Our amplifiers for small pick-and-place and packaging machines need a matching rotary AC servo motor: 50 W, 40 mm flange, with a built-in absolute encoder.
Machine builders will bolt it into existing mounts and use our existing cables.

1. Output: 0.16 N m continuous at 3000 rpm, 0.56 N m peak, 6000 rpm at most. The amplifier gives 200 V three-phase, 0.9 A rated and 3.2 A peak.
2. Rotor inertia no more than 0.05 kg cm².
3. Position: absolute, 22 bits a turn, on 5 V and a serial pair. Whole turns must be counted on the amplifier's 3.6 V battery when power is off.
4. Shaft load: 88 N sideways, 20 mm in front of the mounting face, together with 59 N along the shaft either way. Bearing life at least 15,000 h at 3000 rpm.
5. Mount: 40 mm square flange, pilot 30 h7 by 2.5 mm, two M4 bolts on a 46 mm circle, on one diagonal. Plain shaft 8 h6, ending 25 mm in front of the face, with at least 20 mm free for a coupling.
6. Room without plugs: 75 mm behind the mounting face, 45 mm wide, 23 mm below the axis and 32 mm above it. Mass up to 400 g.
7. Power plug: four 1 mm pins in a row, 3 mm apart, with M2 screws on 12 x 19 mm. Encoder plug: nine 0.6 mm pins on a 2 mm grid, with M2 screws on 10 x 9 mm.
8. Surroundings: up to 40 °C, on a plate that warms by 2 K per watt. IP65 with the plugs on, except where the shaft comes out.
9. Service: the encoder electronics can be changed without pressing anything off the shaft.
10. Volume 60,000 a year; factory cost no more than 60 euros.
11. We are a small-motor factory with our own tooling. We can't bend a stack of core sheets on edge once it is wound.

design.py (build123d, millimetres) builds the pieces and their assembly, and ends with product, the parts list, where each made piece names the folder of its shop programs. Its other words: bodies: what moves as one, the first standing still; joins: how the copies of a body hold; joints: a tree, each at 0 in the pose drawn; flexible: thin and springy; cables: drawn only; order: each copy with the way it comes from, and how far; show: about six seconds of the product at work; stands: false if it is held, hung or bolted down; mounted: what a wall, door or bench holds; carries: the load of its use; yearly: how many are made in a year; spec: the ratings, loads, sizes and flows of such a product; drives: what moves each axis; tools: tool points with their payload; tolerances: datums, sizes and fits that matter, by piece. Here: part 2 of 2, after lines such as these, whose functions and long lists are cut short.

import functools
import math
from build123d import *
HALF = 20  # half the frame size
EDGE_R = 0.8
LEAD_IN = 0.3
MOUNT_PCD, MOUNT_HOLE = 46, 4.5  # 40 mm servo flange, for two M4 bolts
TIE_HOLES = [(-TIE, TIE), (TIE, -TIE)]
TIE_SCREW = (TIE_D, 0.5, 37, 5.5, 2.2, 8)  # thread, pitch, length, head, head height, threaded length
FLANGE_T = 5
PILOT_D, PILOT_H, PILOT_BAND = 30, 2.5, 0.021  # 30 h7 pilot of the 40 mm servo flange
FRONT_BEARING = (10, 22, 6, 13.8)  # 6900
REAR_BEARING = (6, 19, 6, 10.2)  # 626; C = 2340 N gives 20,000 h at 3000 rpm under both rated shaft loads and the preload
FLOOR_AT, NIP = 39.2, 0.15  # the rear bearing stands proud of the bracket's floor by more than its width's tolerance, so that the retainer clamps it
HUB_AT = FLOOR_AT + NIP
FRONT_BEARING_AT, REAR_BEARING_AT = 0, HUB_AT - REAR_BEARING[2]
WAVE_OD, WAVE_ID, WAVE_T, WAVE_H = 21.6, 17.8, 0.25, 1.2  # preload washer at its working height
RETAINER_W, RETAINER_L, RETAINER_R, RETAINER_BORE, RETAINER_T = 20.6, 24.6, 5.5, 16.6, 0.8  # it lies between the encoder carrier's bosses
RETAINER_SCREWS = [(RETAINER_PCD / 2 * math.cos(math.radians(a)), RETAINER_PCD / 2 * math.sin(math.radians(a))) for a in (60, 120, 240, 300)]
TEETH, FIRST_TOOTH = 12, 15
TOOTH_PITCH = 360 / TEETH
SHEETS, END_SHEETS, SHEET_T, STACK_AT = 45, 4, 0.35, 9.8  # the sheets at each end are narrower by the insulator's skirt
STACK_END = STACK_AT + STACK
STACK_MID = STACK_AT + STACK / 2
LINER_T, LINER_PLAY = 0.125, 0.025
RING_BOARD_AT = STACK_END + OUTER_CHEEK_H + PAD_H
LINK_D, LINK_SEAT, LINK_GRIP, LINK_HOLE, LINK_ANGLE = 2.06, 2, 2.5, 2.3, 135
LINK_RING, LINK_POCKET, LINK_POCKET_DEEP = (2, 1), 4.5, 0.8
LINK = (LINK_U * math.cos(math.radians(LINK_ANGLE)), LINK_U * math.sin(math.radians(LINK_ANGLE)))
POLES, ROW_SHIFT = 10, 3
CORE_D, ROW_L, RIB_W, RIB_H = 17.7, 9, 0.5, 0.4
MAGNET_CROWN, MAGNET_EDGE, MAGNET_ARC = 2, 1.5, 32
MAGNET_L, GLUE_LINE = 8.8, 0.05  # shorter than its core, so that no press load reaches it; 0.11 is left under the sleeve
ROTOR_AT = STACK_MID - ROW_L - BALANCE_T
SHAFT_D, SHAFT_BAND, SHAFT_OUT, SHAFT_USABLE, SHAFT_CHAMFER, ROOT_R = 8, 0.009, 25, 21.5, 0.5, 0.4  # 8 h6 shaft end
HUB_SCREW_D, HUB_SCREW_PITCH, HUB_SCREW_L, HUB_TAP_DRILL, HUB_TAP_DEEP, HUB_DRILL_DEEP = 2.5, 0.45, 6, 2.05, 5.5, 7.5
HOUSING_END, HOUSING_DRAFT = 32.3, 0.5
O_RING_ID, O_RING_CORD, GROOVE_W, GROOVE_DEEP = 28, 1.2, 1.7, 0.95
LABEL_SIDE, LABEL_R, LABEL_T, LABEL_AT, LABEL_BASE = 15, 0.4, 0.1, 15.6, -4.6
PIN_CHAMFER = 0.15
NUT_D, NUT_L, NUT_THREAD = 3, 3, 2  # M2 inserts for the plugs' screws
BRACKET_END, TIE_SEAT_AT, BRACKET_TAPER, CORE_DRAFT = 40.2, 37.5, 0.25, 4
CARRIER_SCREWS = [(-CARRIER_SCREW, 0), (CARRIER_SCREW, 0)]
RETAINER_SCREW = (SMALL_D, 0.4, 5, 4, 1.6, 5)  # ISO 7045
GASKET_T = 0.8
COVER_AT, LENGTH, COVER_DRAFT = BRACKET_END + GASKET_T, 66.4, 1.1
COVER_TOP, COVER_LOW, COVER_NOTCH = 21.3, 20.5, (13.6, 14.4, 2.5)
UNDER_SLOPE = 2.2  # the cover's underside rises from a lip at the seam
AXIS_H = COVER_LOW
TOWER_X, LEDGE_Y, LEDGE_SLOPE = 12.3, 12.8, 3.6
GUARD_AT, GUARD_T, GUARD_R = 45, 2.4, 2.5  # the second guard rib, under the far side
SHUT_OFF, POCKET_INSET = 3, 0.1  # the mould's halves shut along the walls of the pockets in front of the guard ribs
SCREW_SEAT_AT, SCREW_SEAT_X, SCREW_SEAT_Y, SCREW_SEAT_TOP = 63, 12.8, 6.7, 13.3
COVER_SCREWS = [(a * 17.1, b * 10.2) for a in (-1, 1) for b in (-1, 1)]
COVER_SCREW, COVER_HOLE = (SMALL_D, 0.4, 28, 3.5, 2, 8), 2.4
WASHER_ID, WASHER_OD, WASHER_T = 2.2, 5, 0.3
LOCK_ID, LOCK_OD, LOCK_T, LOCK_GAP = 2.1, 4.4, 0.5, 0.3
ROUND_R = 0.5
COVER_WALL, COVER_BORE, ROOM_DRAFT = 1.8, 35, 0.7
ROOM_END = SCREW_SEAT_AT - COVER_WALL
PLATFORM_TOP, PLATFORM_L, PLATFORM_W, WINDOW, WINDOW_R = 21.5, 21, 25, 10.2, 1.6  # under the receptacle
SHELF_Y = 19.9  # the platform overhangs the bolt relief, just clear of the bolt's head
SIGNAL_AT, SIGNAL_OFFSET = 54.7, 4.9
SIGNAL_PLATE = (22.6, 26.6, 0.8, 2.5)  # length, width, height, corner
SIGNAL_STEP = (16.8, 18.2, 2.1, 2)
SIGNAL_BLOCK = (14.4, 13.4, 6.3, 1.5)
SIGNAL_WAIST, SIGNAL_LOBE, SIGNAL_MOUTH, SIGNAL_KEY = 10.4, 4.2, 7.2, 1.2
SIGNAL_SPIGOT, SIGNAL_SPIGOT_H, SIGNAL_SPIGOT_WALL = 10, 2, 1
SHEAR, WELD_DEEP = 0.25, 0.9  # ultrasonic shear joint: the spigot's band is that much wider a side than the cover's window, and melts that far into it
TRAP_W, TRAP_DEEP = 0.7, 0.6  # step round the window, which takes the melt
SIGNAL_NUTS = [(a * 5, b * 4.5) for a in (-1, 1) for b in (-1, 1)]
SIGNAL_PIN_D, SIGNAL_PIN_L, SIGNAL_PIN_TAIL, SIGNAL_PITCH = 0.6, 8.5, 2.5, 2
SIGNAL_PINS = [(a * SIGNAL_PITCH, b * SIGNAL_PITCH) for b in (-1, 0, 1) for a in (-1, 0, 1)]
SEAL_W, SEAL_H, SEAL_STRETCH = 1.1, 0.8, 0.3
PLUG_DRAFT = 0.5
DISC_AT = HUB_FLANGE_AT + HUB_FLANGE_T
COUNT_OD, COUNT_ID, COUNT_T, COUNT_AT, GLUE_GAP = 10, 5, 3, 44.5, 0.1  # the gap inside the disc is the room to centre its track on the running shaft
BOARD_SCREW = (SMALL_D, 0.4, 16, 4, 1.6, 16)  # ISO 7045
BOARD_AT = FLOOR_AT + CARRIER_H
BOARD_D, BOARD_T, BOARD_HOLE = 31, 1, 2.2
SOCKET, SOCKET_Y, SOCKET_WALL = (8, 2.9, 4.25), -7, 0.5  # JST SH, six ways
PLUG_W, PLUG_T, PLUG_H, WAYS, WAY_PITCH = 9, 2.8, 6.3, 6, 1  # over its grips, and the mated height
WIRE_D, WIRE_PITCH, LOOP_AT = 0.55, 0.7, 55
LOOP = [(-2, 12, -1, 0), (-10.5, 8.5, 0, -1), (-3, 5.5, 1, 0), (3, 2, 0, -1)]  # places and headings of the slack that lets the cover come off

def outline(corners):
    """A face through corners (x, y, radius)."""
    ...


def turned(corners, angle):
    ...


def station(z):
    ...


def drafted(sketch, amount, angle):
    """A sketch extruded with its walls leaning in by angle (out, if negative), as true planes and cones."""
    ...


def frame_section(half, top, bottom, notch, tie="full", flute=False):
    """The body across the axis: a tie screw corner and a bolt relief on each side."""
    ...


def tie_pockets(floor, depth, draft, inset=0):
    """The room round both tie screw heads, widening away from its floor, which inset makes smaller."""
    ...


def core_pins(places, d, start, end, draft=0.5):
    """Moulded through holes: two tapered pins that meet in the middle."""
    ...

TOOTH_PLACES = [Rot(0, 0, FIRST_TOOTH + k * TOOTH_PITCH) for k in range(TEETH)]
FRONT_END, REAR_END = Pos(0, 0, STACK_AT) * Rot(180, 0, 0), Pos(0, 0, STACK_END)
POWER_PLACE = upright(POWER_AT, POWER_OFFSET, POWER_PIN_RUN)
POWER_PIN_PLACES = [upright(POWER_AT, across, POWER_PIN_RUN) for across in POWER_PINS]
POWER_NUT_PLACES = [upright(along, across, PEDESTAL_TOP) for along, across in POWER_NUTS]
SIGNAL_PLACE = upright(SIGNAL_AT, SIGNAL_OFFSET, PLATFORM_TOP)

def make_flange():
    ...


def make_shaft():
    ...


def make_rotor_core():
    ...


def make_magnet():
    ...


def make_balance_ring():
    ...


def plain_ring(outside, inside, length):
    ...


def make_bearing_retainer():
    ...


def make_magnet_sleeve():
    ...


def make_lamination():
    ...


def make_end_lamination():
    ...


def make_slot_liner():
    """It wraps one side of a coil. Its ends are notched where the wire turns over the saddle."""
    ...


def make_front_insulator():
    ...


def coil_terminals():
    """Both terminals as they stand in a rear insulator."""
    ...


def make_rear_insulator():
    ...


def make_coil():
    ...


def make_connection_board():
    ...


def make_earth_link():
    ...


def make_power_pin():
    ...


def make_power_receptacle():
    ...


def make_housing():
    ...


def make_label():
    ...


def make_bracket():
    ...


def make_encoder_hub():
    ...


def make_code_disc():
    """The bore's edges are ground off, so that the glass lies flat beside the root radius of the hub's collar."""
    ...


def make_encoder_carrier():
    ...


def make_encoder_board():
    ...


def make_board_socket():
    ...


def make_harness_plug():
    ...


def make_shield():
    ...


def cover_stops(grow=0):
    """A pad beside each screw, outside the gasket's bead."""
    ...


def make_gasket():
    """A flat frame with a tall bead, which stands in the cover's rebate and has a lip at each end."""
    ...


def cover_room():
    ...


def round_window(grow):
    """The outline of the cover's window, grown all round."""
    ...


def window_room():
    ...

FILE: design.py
def make_cover():
    room, window, pockets = cover_room(), window_room(), tie_pockets(GUARD_AT, COVER_AT - GUARD_AT, SHUT_OFF, POCKET_INSET)
    holes, stops = core_pins(COVER_SCREWS, COVER_HOLE, BRACKET_END, SCREW_SEAT_AT), cover_stops()
    side = HALF - (GUARD_AT - COVER_AT) * math.tan(math.radians(COVER_DRAFT))
    far = HALF + 4
    with BuildPart() as guards:
        with BuildSketch(station(GUARD_AT), mode=Mode.PRIVATE) as shape:
            for high, angle in ((COVER_TOP, 0), (HALF, 180)):
                add(outline(turned([(-side, LEDGE_Y - 2 * EDGE_R, 0), (-side, high + side - HALF, GUARD_R), (2 - TOWER_X, high + side - HALF, 0), (2 - TOWER_X, LEDGE_Y - 2 * EDGE_R, 0)], angle)))
        add(drafted(shape.sketch, GUARD_T, COVER_DRAFT))
        fillet([e for face in guards.faces().filter_by(Axis.Z) for e in face.edges() if abs(e.center().X) > TOWER_X and abs(e.center().Y) > LEDGE_Y], ROUND_R)
    with BuildPart() as cover:
        with BuildSketch(station(COVER_AT), mode=Mode.PRIVATE) as shape:
            add(frame_section(HALF, COVER_TOP, COVER_LOW, COVER_NOTCH, "ledge", flute=True))
        add(drafted(shape.sketch, LENGTH - COVER_AT, COVER_DRAFT))
        split(bisect_by=Plane((0, -COVER_LOW, COVER_AT), z_dir=(0, 1, -math.tan(math.radians(UNDER_SLOPE)))), keep=Keep.TOP)
        add(guards.part)
        add(pockets, mode=Mode.SUBTRACT)
        with BuildSketch(station(SCREW_SEAT_AT), mode=Mode.PRIVATE) as shape:  # sunk seats of the four screws
            for angle in (0, 180):
                add(outline(turned([(-far, SCREW_SEAT_Y, 0), (-SCREW_SEAT_X, SCREW_SEAT_Y, 2), (-SCREW_SEAT_X, SCREW_SEAT_TOP, 2), (-far, SCREW_SEAT_TOP, 0)], angle)))
                add(outline(turned([(-far, -SCREW_SEAT_Y, 0), (-SCREW_SEAT_X, -SCREW_SEAT_Y, 2), (-SCREW_SEAT_X, -far, 0), (-far, -far, 0)], angle)))
        add(drafted(shape.sketch, LENGTH - SCREW_SEAT_AT, -COVER_DRAFT), mode=Mode.SUBTRACT)
        fillet(cover.faces().sort_by(Axis.Z)[-1].edges(), ROUND_R / 2)
        with BuildSketch(station(SIGNAL_AT - PLATFORM_L / 2), mode=Mode.PRIVATE) as shape:  # level platform for the receptacle
            with Locations((SIGNAL_OFFSET, SHELF_Y)):
                RectangleRounded(PLATFORM_W, 2 * COVER_WALL, ROUND_R, align=(Align.CENTER, Align.MIN))
        add(drafted(shape.sketch, PLATFORM_L, HOUSING_DRAFT))
        split(bisect_by=Plane.XZ.offset(-PLATFORM_TOP), keep=Keep.TOP)
        with BuildSketch(station(COVER_AT)):
            add(stops)
        extrude(amount=-GASKET_T)
        add([room, window, *holes], mode=Mode.SUBTRACT)
    return cover.part


@functools.cache
def signal_shroud(welded=True):
    """As moulded, the spigot's band is wider than the window; as welded, the part that has melted lies in the step round it."""
    length, width, top, corner = SIGNAL_BLOCK
    bands = [(SHEAR * (1 + WELD_DEEP / TRAP_DEEP), TRAP_DEEP), (0, TRAP_DEEP + WELD_DEEP)] if welded else [(SHEAR, TRAP_DEEP + WELD_DEEP)]
    with BuildPart() as body:
        for size in (SIGNAL_PLATE, SIGNAL_STEP):
            with BuildSketch():
                RectangleRounded(size[0], size[1], size[3])
            extrude(amount=size[2])
            fillet(body.faces().sort_by(Axis.Z)[-1].edges(), ROUND_R / 2)
        with BuildSketch(station(SIGNAL_STEP[2]), mode=Mode.PRIVATE) as block:  # shroud, with a lobe for each plug screw
            Rectangle(SIGNAL_WAIST, width)
            with GridLocations(1, width - SIGNAL_LOBE, 1, 2):
                Rectangle(length, SIGNAL_LOBE)
            fillet(block.vertices().filter_by(lambda v: abs(v.X) > SIGNAL_WAIST / 2 + 0.1), corner)
        add(drafted(block.sketch, top - SIGNAL_STEP[2], PLUG_DRAFT))
        fillet(body.faces().sort_by(Axis.Z)[-1].edges(), ROUND_R / 2)
        with BuildSketch(station(top), mode=Mode.PRIVATE) as shape:  # mouth, with a key
            RectangleRounded(SIGNAL_MOUTH, SIGNAL_MOUTH, corner)
            with Locations((SIGNAL_MOUTH / 2, 0)):
                Rectangle(SIGNAL_KEY, SIGNAL_KEY)
        add(drafted(shape.sketch, SIGNAL_STEP[2] - top, PLUG_DRAFT), mode=Mode.SUBTRACT)
        for grow, deep in [*bands, ((SIGNAL_SPIGOT - WINDOW) / 2, SIGNAL_SPIGOT_H)]:  # spigot into the cover's window
            with BuildSketch():
                add(round_window(grow))
                add(round_window((SIGNAL_SPIGOT - WINDOW) / 2 - SIGNAL_SPIGOT_WALL), mode=Mode.SUBTRACT)
            extrude(amount=-deep)
        chamfer(body.faces().sort_by(Axis.Z)[0].outer_wire().edges(), LEAD_IN)
    return body.part


def make_encoder_receptacle(welded=True):
    shroud = signal_shroud(welded)
    with BuildPart() as receptacle:
        add(shroud)
        with Locations(station(SIGNAL_BLOCK[2])):  # room of the nuts and pins that are moulded in
            with Locations(*SIGNAL_NUTS):
                Hole(NUT_D / 2, NUT_L)
            with Locations(*SIGNAL_PINS):
                Hole(SIGNAL_PIN_D / 2)
    return receptacle.part


def make_signal_pin():
    with BuildPart() as pin:
        Cylinder(SIGNAL_PIN_D / 2, SIGNAL_PIN_L, align=(Align.CENTER, Align.CENTER, Align.MIN))
        chamfer(pin.edges().filter_by(GeomType.CIRCLE), PIN_CHAMFER)
    return pin.part


def make_plug_seal():
    length, width, _, corner = SIGNAL_STEP
    with BuildPart() as seal:
        with BuildSketch():
            RectangleRounded(length + 2 * SEAL_W, width + 2 * SEAL_W, corner + SEAL_W)
            RectangleRounded(length - SEAL_STRETCH, width - SEAL_STRETCH, corner, mode=Mode.SUBTRACT)
        extrude(amount=SEAL_H)
        fillet(seal.faces().sort_by(Axis.Z)[-1].edges(), ROUND_R)
    return seal.part


# ======== Standard parts

def make_bearing_ring(size, outer):
    """The outer ring is drawn with its seals and its row of balls, which runs in the inner ring's groove."""
    bore, outside, width, split_d = size
    pitch, ball = (bore + outside) / 4, (outside - bore) / 7
    with BuildPart() as ring:
        with BuildSketch(Plane.XZ):
            if outer:
                add(outline([(split_d / 2 + 0.05, 0.3, 0), (0.42 * outside, 0.3, 0), (0.42 * outside, 0, 0), (outside / 2, 0, 0.3), (outside / 2, width, 0.3),
                             (0.42 * outside, width, 0), (0.42 * outside, width - 0.3, 0), (split_d / 2 + 0.05, width - 0.3, 0)]))
            else:
                add(outline([(bore / 2, 0, 0.3), (split_d / 2, 0, 0), (split_d / 2, width, 0), (bore / 2, width, 0.3)]))
            with Locations((pitch, width / 2)):
                Circle(ball - 0.01 * outer, mode=Mode.ADD if outer else Mode.SUBTRACT)
        revolve(axis=Axis.Z)
    return ring.part


def make_wave_washer():
    wave = (WAVE_H - WAVE_T) / 2
    turns = [math.radians(10 * k) for k in range(36)]
    rims = [Edge.make_spline([(d / 2 * math.cos(a), d / 2 * math.sin(a), wave + wave * math.cos(3 * a)) for a in turns], periodic=True) for d in (WAVE_ID, WAVE_OD)]
    with BuildPart() as washer:
        extrude(Face.make_surface_from_curves(*rims), amount=WAVE_T, dir=(0, 0, 1))
    return washer.part


def make_o_ring(bore, cord):
    with BuildPart() as ring:
        Torus((bore + cord) / 2, cord / 2)
    return ring.part


def cross_recess(d):
    arm, web = 0.45 * d, 0.12 * d
    return [corner for k in range(4) for corner in turned([(arm, -web, 0), (arm, web, 0), (web, web, 0)], 90 * k)]


def make_pan_screw(d, pitch, length, head_d, head_h, threaded):
    """A pan head with a cross recess; a plain shank has the diameter of the blank that the thread is rolled on."""
    shank = (d - 0.65 * pitch) / 2
    plain = [(d / 2, threaded - length, 0), (shank, threaded - length, 0), (shank, 0, 0)] if threaded < length else [(d / 2, 0, 0)]
    with BuildPart() as screw:
        with BuildSketch(Plane.XZ):
            add(outline([(0, -length, 0), (0.38 * d, -length, 0), (d / 2, 0.12 * d - length, 0), *plain, (head_d / 2, 0, 0), (head_d / 2, head_h, 0.6 * head_h), (0, head_h, 0)]))
        revolve(axis=Axis.Z)
        with BuildSketch(station(head_h)):
            add(outline(cross_recess(d)))
        extrude(amount=-0.6 * head_h, mode=Mode.SUBTRACT)
    return screw.part


def make_tie_screw():
    return make_pan_screw(*TIE_SCREW)


def make_cover_screw():
    return make_pan_screw(*COVER_SCREW)


def make_cap_screw(d, length, head_d, key):
    """ISO 4762."""
    with BuildPart() as screw:
        Cylinder(d / 2, length, align=(Align.CENTER, Align.CENTER, Align.MAX))
        Cylinder(head_d / 2, d, align=(Align.CENTER, Align.CENTER, Align.MIN))
        rims = screw.edges().filter_by(GeomType.CIRCLE).sort_by(Axis.Z)
        chamfer([rims[0], rims[-1]], 0.1 * d)
        with BuildSketch(station(d)):
            RegularPolygon(key / 2, 6, major_radius=False)
        extrude(amount=-0.55 * d, mode=Mode.SUBTRACT)
    return screw.part


def make_lock_washer():
    with BuildPart() as washer:
        with BuildSketch():
            Circle(LOCK_OD / 2)
            Circle(LOCK_ID / 2, mode=Mode.SUBTRACT)
            Rectangle(LOCK_GAP, LOCK_OD, align=(Align.CENTER, Align.MIN), mode=Mode.SUBTRACT)
        extrude(amount=LOCK_T)
    return washer.part


def make_plug_nut():
    with BuildPart() as nut:
        Cylinder(NUT_D / 2, NUT_L, align=(Align.CENTER, Align.CENTER, Align.MAX))
        Hole(NUT_THREAD / 2)
    return nut.part


# ======== Assembly

MOTOR = Location(Plane((0, 0, AXIS_H), x_dir=(0, 1, 0), z_dir=(1, 0, 0)))


def at(z, x=0, y=0, turn=0):
    return MOTOR * Location((x, y, z), (0, 0, turn))


if __name__ == "__main__":
    lamination, liner, coil, magnet, core, balance_ring = make_lamination(), make_slot_liner(), make_coil(), make_magnet(), make_rotor_core(), make_balance_ring()
    end_lamination, rear_insulator, o_ring, link_ring = make_end_lamination(), make_rear_insulator(), make_o_ring(O_RING_ID, O_RING_CORD), make_o_ring(*LINK_RING)
    nut, signal_pin, washer, lock_washer = make_plug_nut(), make_signal_pin(), plain_ring(WASHER_OD, WASHER_ID, WASHER_T), make_lock_washer()
    tie_screw, cover_screw, board_screw, retainer_screw = make_tie_screw(), make_cover_screw(), make_pan_screw(*BOARD_SCREW), make_pan_screw(*RETAINER_SCREW)
    rows = [(STACK_MID - ROW_L, 0), (STACK_MID, ROW_SHIFT)]
    label_side = HALF - (HOUSING_END - LABEL_AT) * math.tan(math.radians(HOUSING_DRAFT))
    assembly = Compound(children=[
        MOTOR * make_flange(),  # Flange-1
        MOTOR * make_housing(),  # Housing-1
        MOTOR * make_bracket(),  # Bracket-1
        MOTOR * make_cover(),  # Cover-1
        *[at(STACK_AT + k * SHEET_T) * place * lamination for place in TOOTH_PLACES for k in range(END_SHEETS, SHEETS - END_SHEETS)],  # Lamination
        *[at(z + k * SHEET_T) * place * end_lamination for place in TOOTH_PLACES for z in (STACK_AT, STACK_END - END_SHEETS * SHEET_T) for k in range(END_SHEETS)],  # End lamination
        *[at(STACK_MID) * place * Rot(turn, 0, 0) * liner for place in TOOTH_PLACES for turn in (0, 180)],  # Slot liner
        *[MOTOR * place * FRONT_END * make_front_insulator() for place in TOOTH_PLACES],  # Front insulator
        *[MOTOR * place * REAR_END * rear_insulator for place in TOOTH_PLACES],  # Rear insulator
        *[MOTOR * place * REAR_END * pin for place in TOOTH_PLACES for pin in coil_terminals()],  # Coil terminal
        *[at(STACK_MID) * place * coil for place in TOOTH_PLACES],  # Coil
        at(RING_BOARD_AT) * make_connection_board(),  # Connection board-1
        at(0, *LINK) * make_earth_link(),  # Earth link-1
        *[at(z, *LINK) * link_ring for z in (FLANGE_T + LINK_POCKET_DEEP / 2, HOUSING_END - LINK_POCKET_DEEP / 2)],  # Link O-ring
        MOTOR * POWER_PLACE * make_power_receptacle(),  # Power receptacle-1
        *[MOTOR * place * make_power_pin() for place in POWER_PIN_PLACES],  # Power pin
        *[MOTOR * place * nut for place in POWER_NUT_PLACES],  # Plug nut
        *[at(z) * o_ring for z in (FLANGE_T + GROOVE_DEEP / 2, HOUSING_END - GROOVE_DEEP / 2)],  # O-ring
        Location((LABEL_AT, -label_side, AXIS_H + LABEL_BASE)) * Rot(0, 0, -HOUSING_DRAFT) * Rot(90, 0, 0) * make_label(),  # Warning label-1
        MOTOR * make_shaft(),  # Shaft-1
        *[at(z, turn=turn) * core for z, turn in rows],  # Rotor core
        *[at(z + (ROW_L - MAGNET_L) / 2, turn=turn + k * 360 / POLES) * magnet for z, turn in rows for k in range(POLES)],  # Magnet
        *[at(z) * balance_ring for z in (ROTOR_AT, STACK_MID + ROW_L)],  # Balance ring
        at(ROTOR_AT) * make_magnet_sleeve(),  # Magnet sleeve-1
        at(FRONT_BEARING_AT) * make_bearing_ring(FRONT_BEARING, False),  # Front bearing inner-1
        at(FRONT_BEARING_AT) * make_bearing_ring(FRONT_BEARING, True),  # Front bearing outer-1
        at(REAR_BEARING_AT) * make_bearing_ring(REAR_BEARING, False),  # Rear bearing inner-1
        at(REAR_BEARING_AT) * make_bearing_ring(REAR_BEARING, True),  # Rear bearing outer-1
        at(FRONT_BEARING_AT - WAVE_H) * make_wave_washer(),  # Wave washer-1
        at(HUB_AT) * make_bearing_retainer(),  # Bearing retainer-1
        *[at(HUB_AT + RETAINER_T, x, y) * retainer_screw for x, y in RETAINER_SCREWS],  # Retainer screw
        *[at(TIE_SEAT_AT, x, y) * tie_screw for x, y in TIE_HOLES],  # Tie screw
        at(HUB_AT) * make_encoder_hub(),  # Encoder hub-1
        at(DISC_AT) * make_code_disc(),  # Code disc-1
        at(COUNT_AT) * plain_ring(COUNT_OD, COUNT_ID, COUNT_T),  # Count magnet-1

        at(COUNT_AT) * make_cap_screw(HUB_SCREW_D, HUB_SCREW_L, 4.5, 2),  # Hub screw-1
        at(FLOOR_AT) * make_encoder_carrier(),  # Encoder carrier-1
        at(BOARD_AT) * make_encoder_board(),  # Encoder board-1
        *[at(BOARD_AT + BOARD_T, x, y) * board_screw for x, y in CARRIER_SCREWS],  # Board screw
        at(BOARD_AT + BOARD_T, 0, SOCKET_Y) * make_board_socket(),  # Board socket-1
        at(BOARD_AT + BOARD_T, 0, SOCKET_Y) * make_harness_plug(),  # Harness plug-1
        at(ROOM_END) * Rot(180, 0, 0) * make_shield(),  # Shield-1
        at(BRACKET_END) * make_gasket(),  # Gasket-1
        MOTOR * SIGNAL_PLACE * make_encoder_receptacle(),  # Encoder receptacle-1
        *[MOTOR * SIGNAL_PLACE * Pos(x, y, -SIGNAL_PIN_TAIL) * signal_pin for x, y in SIGNAL_PINS],  # Signal pin
        *[MOTOR * SIGNAL_PLACE * Pos(x, y, SIGNAL_BLOCK[2]) * nut for x, y in SIGNAL_NUTS],  # Plug nut
        MOTOR * SIGNAL_PLACE * Pos(0, 0, SIGNAL_PLATE[2]) * make_plug_seal(),  # Plug seal-1
        *[at(SCREW_SEAT_AT, x, y) * washer for x, y in COVER_SCREWS],  # Washer
        *[at(SCREW_SEAT_AT + WASHER_T, x, y) * lock_washer for x, y in COVER_SCREWS],  # Lock washer
        *[at(SCREW_SEAT_AT + WASHER_T + LOCK_T, x, y) * cover_screw for x, y in COVER_SCREWS],  # Cover screw
    ])


def copies(name, count, first=1):
    return [f"{name}-{k}" for k in range(first, first + count)]


def made(name, material, finish, **more):
    return {name: {"folder": name.lower().replace(" ", "_"), "material": material, "finish": finish, **more}}


def rolled(screw):
    d, pitch, length, _, _, threaded = screw
    return {"male": True, "d": d, "pitch": pitch, "from": [0, 0, threaded - length], "to": [0, 0, -length]}


def tapped(screw, places, start, end):
    return [{"male": False, "d": screw[0], "pitch": screw[1], "from": [x, y, start], "to": [x, y, end]} for x, y in places]


def wire(pin, place):
    """One core of the encoder harness, from a pin's tail in a loop to its place in the plug."""
    x, y = SIGNAL_PINS[pin]
    across, plug_top = (place - (WAYS - 1) / 2) * WAY_PITCH, BOARD_AT + BOARD_T + PLUG_H
    run = plug_top + 4.5 * WIRE_D
    return {"d": WIRE_D, "finish": "white plastic", "through": [
        ["frame", [SIGNAL_AT + x, SIGNAL_OFFSET + y, AXIS_H + PLATFORM_TOP - SIGNAL_PIN_TAIL], [0, 0, -1]],
        *[["frame", [LOOP_AT + place * WIRE_PITCH, u, AXIS_H + v], [0, du, dv]] for u, v, du, dv in LOOP],
        ["frame", [run, across, AXIS_H + SOCKET_Y + run - plug_top], [0, 0, -1]],
        ["frame", [plug_top, across, AXIS_H + SOCKET_Y], [-1, 0, 0]]]}


def outward(angle):
    """The direction across the axis at that angle."""
    return [0, math.cos(math.radians(angle)), math.sin(math.radians(angle))]


def tooth_stack(k):
    """The sheets of tooth k, from front to rear."""
    ends = copies("End lamination", 2 * END_SHEETS, 1 + 2 * END_SHEETS * k)
    return ends[:END_SHEETS] + copies("Lamination", SHEETS - 2 * END_SHEETS, 1 + (SHEETS - 2 * END_SHEETS) * k) + ends[END_SHEETS:]


def tooth_steps(k):
    """A tooth is stacked, insulated and wound in layers while it is free all round, and then slid in beside its neighbour.

    The connection board joins neighbours in series, so their hands alternate: seen from the bore and starting at the -v terminal,
    teeth 1, 3, 5 and so on are wound clockwise, and teeth 2, 4, 6 and so on anticlockwise.
    """
    first, *rest = STACKS[k]
    return [{"group": f"tooth {k + 1}", "steps": [
        {"put": [first]},
        *[{"put": [sheet], "from": AFT, "travel": 5} for sheet in rest],
        {"put": [f"Front insulator-{k + 1}"], "from": FORE, "travel": 5},
        {"group": f"terminals {k + 1}", "steps": [{"put": TERMINAL_PAIRS[k]}, {"put": [f"Rear insulator-{k + 1}"], "from": FORE, "travel": 6}]},  # moulded round the pins
        {"put": [f"@terminals {k + 1}"], "from": AFT, "travel": 5},
        *[{"put": [liner], "from": outward(FIRST_TOOTH + k * TOOTH_PITCH + side), "travel": 6} for liner, side in zip(copies("Slot liner", 2, 1 + 2 * k), (90, -90))],
        {"put": [COILS[k]], "in_place": "wound"}]},  # the liners' flaps stand open for the wire, and are then folded over it
        {"put": [f"@tooth {k + 1}"], **({"from": AFT, "travel": 30} if k else {})}]


FORE, AFT, UP = [-1, 0, 0], [1, 0, 0], [0, 0, 1]
STACKS, TERMINAL_PAIRS = [tooth_stack(k) for k in range(TEETH)], [copies("Coil terminal", 2, 1 + 2 * k) for k in range(TEETH)]
COILS, MAGNETS, COIL_TERMINALS = copies("Coil", TEETH), copies("Magnet", 2 * POLES), copies("Coil terminal", 2 * TEETH)
MOULDED_IN = [*[sheet for stack in STACKS for sheet in stack], *COILS, *COIL_TERMINALS, *copies("Slot liner", 2 * TEETH), *copies("Front insulator", TEETH), *copies("Rear insulator", TEETH),
              *copies("Power pin", 4), *copies("Plug nut", 4), "Connection board-1", "Earth link-1", "Power receptacle-1"]

product = {
    "name": "Rotary AC servo motor, 40 mm flange, 50 W",
    "yearly": 60000,
    "pieces": {
        **made("Flange", "mild steel S235", "zinc steel", threads=tapped(TIE_SCREW, TIE_HOLES, FLANGE_T, 0)),
        **made("Housing", "bakelite", "#2b2929 plastic"),
        **made("Bracket", "aluminium A380", "#1a1a1a paint", threads=tapped(COVER_SCREW, COVER_SCREWS, BRACKET_END, HOUSING_END)),
        **made("Cover", "PBT-GF30 V0", "#2e2c2d plastic"),
        **made("Lamination", "electrical steel M270-35A", "steel"),
        **made("End lamination", "electrical steel M270-35A", "steel"),
        **made("Front insulator", "PBT-GF30 V0", "#e8e2cf plastic"),
        **made("Rear insulator", "PBT-GF30 V0", "#e8e2cf plastic"),
        **made("Coil terminal", "phosphor bronze", "tin"),
        **made("Connection board", "FR4", "green plastic"),
        **made("Earth link", "brass C260", "tin"),
        **made("Power receptacle", "PBT-GF30 V0", "#1c1c1e plastic"),
        **made("Power pin", "brass C260", "gold"),
        **made("Warning label", "PET", "#f2e21e plastic"),
        **made("Shaft", "steel C45", "bright steel"),
        **made("Rotor core", "sintered steel", "steel"),
        **made("Balance ring", "brass C260", "brass"),
        **made("Magnet sleeve", "stainless steel 304", "stainless steel"),
        **made("Bearing retainer", "stainless steel 304", "stainless steel"),
        **made("Encoder hub", "stainless steel 303", "stainless steel"),
        **made("Encoder carrier", "PPS-GF40", "black plastic"),
        **made("Encoder board", "FR4", "green plastic"),
        **made("Shield", "steel DC01", "zinc steel"),
        **made("Gasket", "rubber NBR", "black rubber"),
        **made("Encoder receptacle", "PBT-GF30 V0", "#232325 plastic", set=True),
        **made("Signal pin", "phosphor bronze", "gold"),
        **made("Plug seal", "rubber NBR", "#38383b rubber"),
        **made("Tie screw", "bolt steel 23MnB4", "zinc steel", threads=[rolled(TIE_SCREW)]),
        **made("Cover screw", "cold-heading steel C10C", "zinc steel", threads=[rolled(COVER_SCREW)]),
        "Coil": {"bought": "enamelled copper winding wire 0.265 mm, class F, 84 turns, clockwise on odd teeth and anticlockwise on even teeth",
                 "material": "copper", "finish": "copper", "grams": 1.95},
        "Slot liner": {"bought": f"creased polyester slot insulation strip {LINER_T} mm, class B, cut to length and notched", "material": "PET", "finish": "white plastic", "grams": 0.045},
        "Magnet": {"bought": f"neodymium arc magnet N42SH, crowned, 5.7 x {MAGNET_CROWN} x {MAGNET_L}", "material": "neodymium magnet", "finish": "nickel", "grams": 0.67},
        "Front bearing inner": {"bought": "BEARING 6900"},
        "Front bearing outer": {"bought": "BEARING 6900"},
        "Rear bearing inner": {"bought": "BEARING 626"},
        "Rear bearing outer": {"bought": "BEARING 626"},
        "Wave washer": {"bought": "wave spring washer for bearing 608, 21.6 x 17.8 x 0.25, 17 N", "material": "spring steel", "finish": "bright steel", "grams": 0.231, "flexible": True},
        "O-ring": {"bought": f"ORING {O_RING_ID}x{O_RING_CORD}", "material": "rubber NBR"},
        "Link O-ring": {"bought": "ORING {}x{}".format(*LINK_RING), "material": "rubber NBR"},
        "Retainer screw": {"bought": f"ISO7045 M2x{RETAINER_SCREW[2]}", "finish": "zinc steel"},
        "Plug nut": {"bought": "INSERT M2x3", "finish": "nickel"},
        "Board screw": {"bought": f"ISO7045 M2x{BOARD_SCREW[2]}", "finish": "zinc steel"},
        "Hub screw": {"bought": f"ISO4762 M2.5x{HUB_SCREW_L}", "finish": "stainless steel"},
        "Washer": {"bought": "ISO7089 M2", "finish": "zinc steel"},
        "Lock washer": {"bought": "spring lock washer M2, DIN 127 B, 2.1 x 4.4 x 0.5", "material": "spring steel", "finish": "zinc steel", "grams": 0.04},
        "Code disc": {"bought": f"reflective absolute encoder code disc 20 x 12 x 1, chrome on glass, bore chamfered {LEAD_IN}", "material": "glass", "finish": "chrome", "grams": 0.5},
        "Count magnet": {"bought": "ring magnet 10 x 5 x 3, magnetised across, neodymium", "material": "neodymium magnet", "finish": "nickel", "grams": 1.33},
        "Board socket": {"bought": "JST SH socket BM06B-SRSS-TB, 6 ways, 1 A", "material": "PA6", "finish": "#e8e2cf plastic", "grams": 0.15},
        "Harness plug": {"bought": "JST SH plug SHR-06V-S-B, 6 ways, 1 A", "material": "PBT-GF30", "finish": "white plastic", "grams": 0.1},
    },
    "bodies": {"frame": ["Flange-1"],
               "rotor": ["Shaft-1", *copies("Rotor core", 2), *MAGNETS, *copies("Balance ring", 2), "Magnet sleeve-1", "Front bearing inner-1", "Rear bearing inner-1",
                         "Encoder hub-1", "Code disc-1", "Count magnet-1", "Hub screw-1"]},
    "joins": [
        *[["Housing-1", piece, "overmould"] for piece in MOULDED_IN],
        *[["Power receptacle-1", piece, "overmould"] for piece in copies("Power pin", 4)],
        *[["Encoder receptacle-1", piece, "overmould"] for piece in copies("Signal pin", 9) + copies("Plug nut", 4, 5)],
        *[[f"Rear insulator-{k + 1}", pin, "overmould"] for k, pair in enumerate(TERMINAL_PAIRS) for pin in pair],
        *[[a, b, "glue"] for stack in STACKS for a, b in zip(stack, stack[1:])],  # the sheets' bonding varnish
        *[[STACKS[k - 1][SHEETS // 2], STACKS[k][SHEETS // 2], "glue"] for k in range(TEETH)],
        *[[f"{end} insulator-{k + 1}", stack[sheet], "press"] for k, stack in enumerate(STACKS) for end, sheet in (("Front", 1), ("Rear", -2))],
        *[[coil, pin, "solder"] for coil, pair in zip(COILS, TERMINAL_PAIRS) for pin in pair],
        *[[piece, "Connection board-1", "solder"] for piece in [*COIL_TERMINALS, *copies("Power pin", 4), "Earth link-1"]],
        ["Earth link-1", STACKS[(LINK_ANGLE - FIRST_TOOTH) * TEETH // 360][SHEETS // 2], "solder"],  # along the bare edges of many sheets
        ["Earth link-1", "Flange-1", "press"], ["Earth link-1", "Bracket-1", "press"],
        *[[piece, "Shaft-1", "press"] for piece in [*copies("Rotor core", 2), *copies("Balance ring", 2), "Front bearing inner-1", "Rear bearing inner-1", "Encoder hub-1"]],
        *[[piece, f"Rotor core-{1 + k // POLES}", "glue"] for k, piece in enumerate(MAGNETS)],
        *[["Magnet sleeve-1", piece, "glue"] for piece in copies("Balance ring", 2)],
        *[[piece, "Flange-1", "glue"] for piece in copies("Tie screw", 2)], ["Hub screw-1", "Shaft-1", "glue"],  # thread locker
        *[[piece, "Bracket-1", "glue"] for piece in copies("Board screw", 2) + copies("Retainer screw", 4)],  # thread locker
        ["Code disc-1", "Encoder hub-1", "glue"], ["Count magnet-1", "Encoder hub-1", "glue"],
        ["Board socket-1", "Encoder board-1", "solder"], ["Harness plug-1", "Board socket-1", "press"],  # the plug's friction lock, pulled by hand
        ["Shield-1", "Cover-1", "glue"], ["Encoder receptacle-1", "Cover-1", "weld"],  # ultrasonic, a shear joint all round the window
        ["Plug seal-1", "Encoder receptacle-1", "press"],  # stretched on, and squeezed only by the cable's plug
        ["Warning label-1", "Housing-1", "glue"],
    ],
    "joints": [{"name": "shaft", "type": "hinge", "on": "frame", "moves": "rotor", "at": [0, 0, AXIS_H], "axis": AFT}],
    "drives": [{"joint": "shaft", "by": ["Coil-1", "Magnet-1"], "rated": 0.16, "peak": 0.56, "speed": 36000, "brake": False}],
    "tools": [{"on": "Shaft-1", "at": [5 - SHAFT_OUT, 0, AXIS_H], "payload_kg": 9}],  # the shaft's rated side load of 88 N
    # Motor rail: the amplifier's 200 V three-phase output, 0.9 A rated and 3.2 A peak, by power pins U, V and W, the connection board and the terminals to the twelve coils in star.
    # Earth: the first power pin, by all four layers of the board to the earth link, which is soldered to the core and pressed into flange and bracket.
    # The amplifier holds the fuse, the overload trip and the stop circuit (safe torque off); there is no brake or fan.
    # Encoder rail: 5 V, 0.1 A from the amplifier, and 3.6 V from its battery for the turn counter, by the signal pins and this harness to the encoder board.
    # Harness: 5 V, ground, the RS-485 pair, battery and shield.
    "cables": [wire(pin, place) for place, pin in enumerate((0, 2, 3, 5, 6, 8))],
    "order": [
        {"put": ["Flange-1"]},
        {"put": ["Wave washer-1"], "from": AFT, "travel": 15},
        {"group": "stator", "steps": [
            *[step for k in range(TEETH) for step in tooth_steps(k)],
            {"put": ["Earth link-1"], "from": outward(LINK_ANGLE), "travel": 10},  # the ring has been drawn onto a mandrel and bonded
            {"put": ["Connection board-1"], "from": AFT, "travel": 10},
            {"group": "power inlet", "steps": [{"put": copies("Power pin", 4)}, {"put": ["Power receptacle-1"], "from": UP, "travel": 12}]},  # moulded round the pins
            {"put": ["@power inlet"], "path": [[-3, 0, 0], [0, 0, 10]]},
            {"put": copies("Plug nut", 4), "from": UP, "travel": 10},  # set on pins of the mould
            {"put": ["Housing-1"], "from": FORE, "travel": 35},  # moulded round all this and then bored
            {"put": ["O-ring-1", "Link O-ring-1"], "from": FORE, "travel": 5},
            {"put": ["O-ring-2", "Link O-ring-2"], "from": AFT, "travel": 5}]},
        {"put": ["@stator"], "from": AFT, "travel": 15},
        {"group": "rotor", "steps": [  # all that is pressed on goes on here, while the shaft stands on an anvil, so that no press load crosses a bearing's balls
            {"put": ["Shaft-1"]},
            *[{"put": [piece], "from": AFT, "travel": 40} for piece in ("Balance ring-1", "Rotor core-1")],
            {"put": MAGNETS[:POLES], "from": AFT, "travel": 40},
            {"put": ["Rotor core-2"], "from": AFT, "travel": 40},  # the press tool sets the shift between the rows
            {"put": MAGNETS[POLES:], "from": AFT, "travel": 40},
            *[{"put": [piece], "from": AFT, "travel": 40} for piece in ("Balance ring-2", "Magnet sleeve-1")],
            {"put": ["Front bearing inner-1", "Front bearing outer-1"], "from": FORE, "travel": 35},
            {"group": "rear end", "steps": [
                {"put": ["Bracket-1"]},
                {"put": ["Rear bearing inner-1", "Rear bearing outer-1"], "from": AFT, "travel": 12},
                {"put": ["Bearing retainer-1"], "from": AFT, "travel": 8},
                {"put": copies("Retainer screw", 4), "from": AFT, "travel": 10}]},
            {"put": ["@rear end"], "from": AFT, "travel": 18},  # the ram reaches the inner ring through the retainer's bore
            {"put": ["Encoder hub-1"], "from": AFT, "travel": 10},
            {"put": ["Hub screw-1"], "from": AFT, "travel": 12}]},
        {"put": ["@rotor"], "from": AFT, "travel": 62},  # held by the bracket, which is pressed onto the earth link; the front bearing slides into its seat
        {"put": copies("Tie screw", 2), "from": AFT, "travel": 45},
        # The shaft turns in its own bearings under a camera; the disc is nudged until its track runs true within 0.002 (0.8 minutes of arc), and its glue is then cured by light.
        {"put": ["Code disc-1"], "from": AFT, "travel": 5},
        {"put": ["Count magnet-1"], "from": AFT, "travel": 8},  # the fixture turns its poles to the disc's zero
        {"put": ["Encoder carrier-1"], "from": AFT, "travel": 12},
        {"group": "reader", "steps": [{"put": ["Encoder board-1"]}, {"put": ["Board socket-1"], "from": AFT, "travel": 5}]},
        {"put": ["@reader"], "from": AFT, "travel": 10},
        # The reader is set to its strongest signal before these are tightened. One turn against a reference encoder then stores the error that is left, and the phase offset.
        {"put": copies("Board screw", 2), "from": AFT, "travel": 20},
        {"put": ["Gasket-1"], "from": AFT, "travel": 20},
        {"put": ["Harness plug-1"], "from": AFT, "travel": 8},  # it already hangs on the finished cover by its wires
        {"group": "cover", "steps": [
            {"put": ["Cover-1"]},
            {"group": "signal inlet", "steps": [
                {"put": copies("Signal pin", 9) + copies("Plug nut", 4, 5)},
                {"put": ["Encoder receptacle-1"], "from": UP, "travel": 12}]},  # moulded round pins and nuts
            {"put": ["@signal inlet"], "from": UP, "travel": 8},
            {"put": ["Plug seal-1"], "from": UP, "travel": 10},
            {"put": ["Shield-1"], "from": FORE, "travel": 25}]},
        {"put": ["@cover"], "from": AFT, "travel": 25},
        {"put": copies("Washer", 4), "from": AFT, "travel": 8},
        {"put": copies("Lock washer", 4), "from": AFT, "travel": 8},
        {"put": copies("Cover screw", 4), "from": AFT, "travel": 35},
        {"put": ["Warning label-1"], "from": [0, -1, 0], "travel": 5},
    ],
    "show": [{"move": {"shaft": 90}, "seconds": 1}, {"move": {"shaft": -180}, "seconds": 1.5}, {"move": {"shaft": 1440}, "seconds": 3.5, "steady": True}],
    "tolerances": {"Flange": {"features": [{"at": [PILOT_D / 2, 0, -PILOT_H / 2], "size": "h7", "position": 0.04}]},
                   "Shaft": {"features": [{"at": [SHAFT_D / 2, 0, -SHAFT_OUT / 2], "size": "h6", "position": 0.02}]}},
    "stands": False,
    "mounted": ["Flange-1"],
    "carries": [{"on": ["Shaft-1"], "newtons": 88}, {"on": ["Shaft-1"], "newtons": 59, "way": AFT}],
    "spec": {"grams": 340, "size": [SHAFT_OUT + LENGTH, 2 * HALF, None], "mates": [["Flange-1", f"PCD {MOUNT_PCD}"]], "volts": 200, "watts": 50, "ip": 65,  # with both plugs on, and not at the shaft
             "loads": [{"joint": "shaft", "newton_metres": 0.56}]},
}
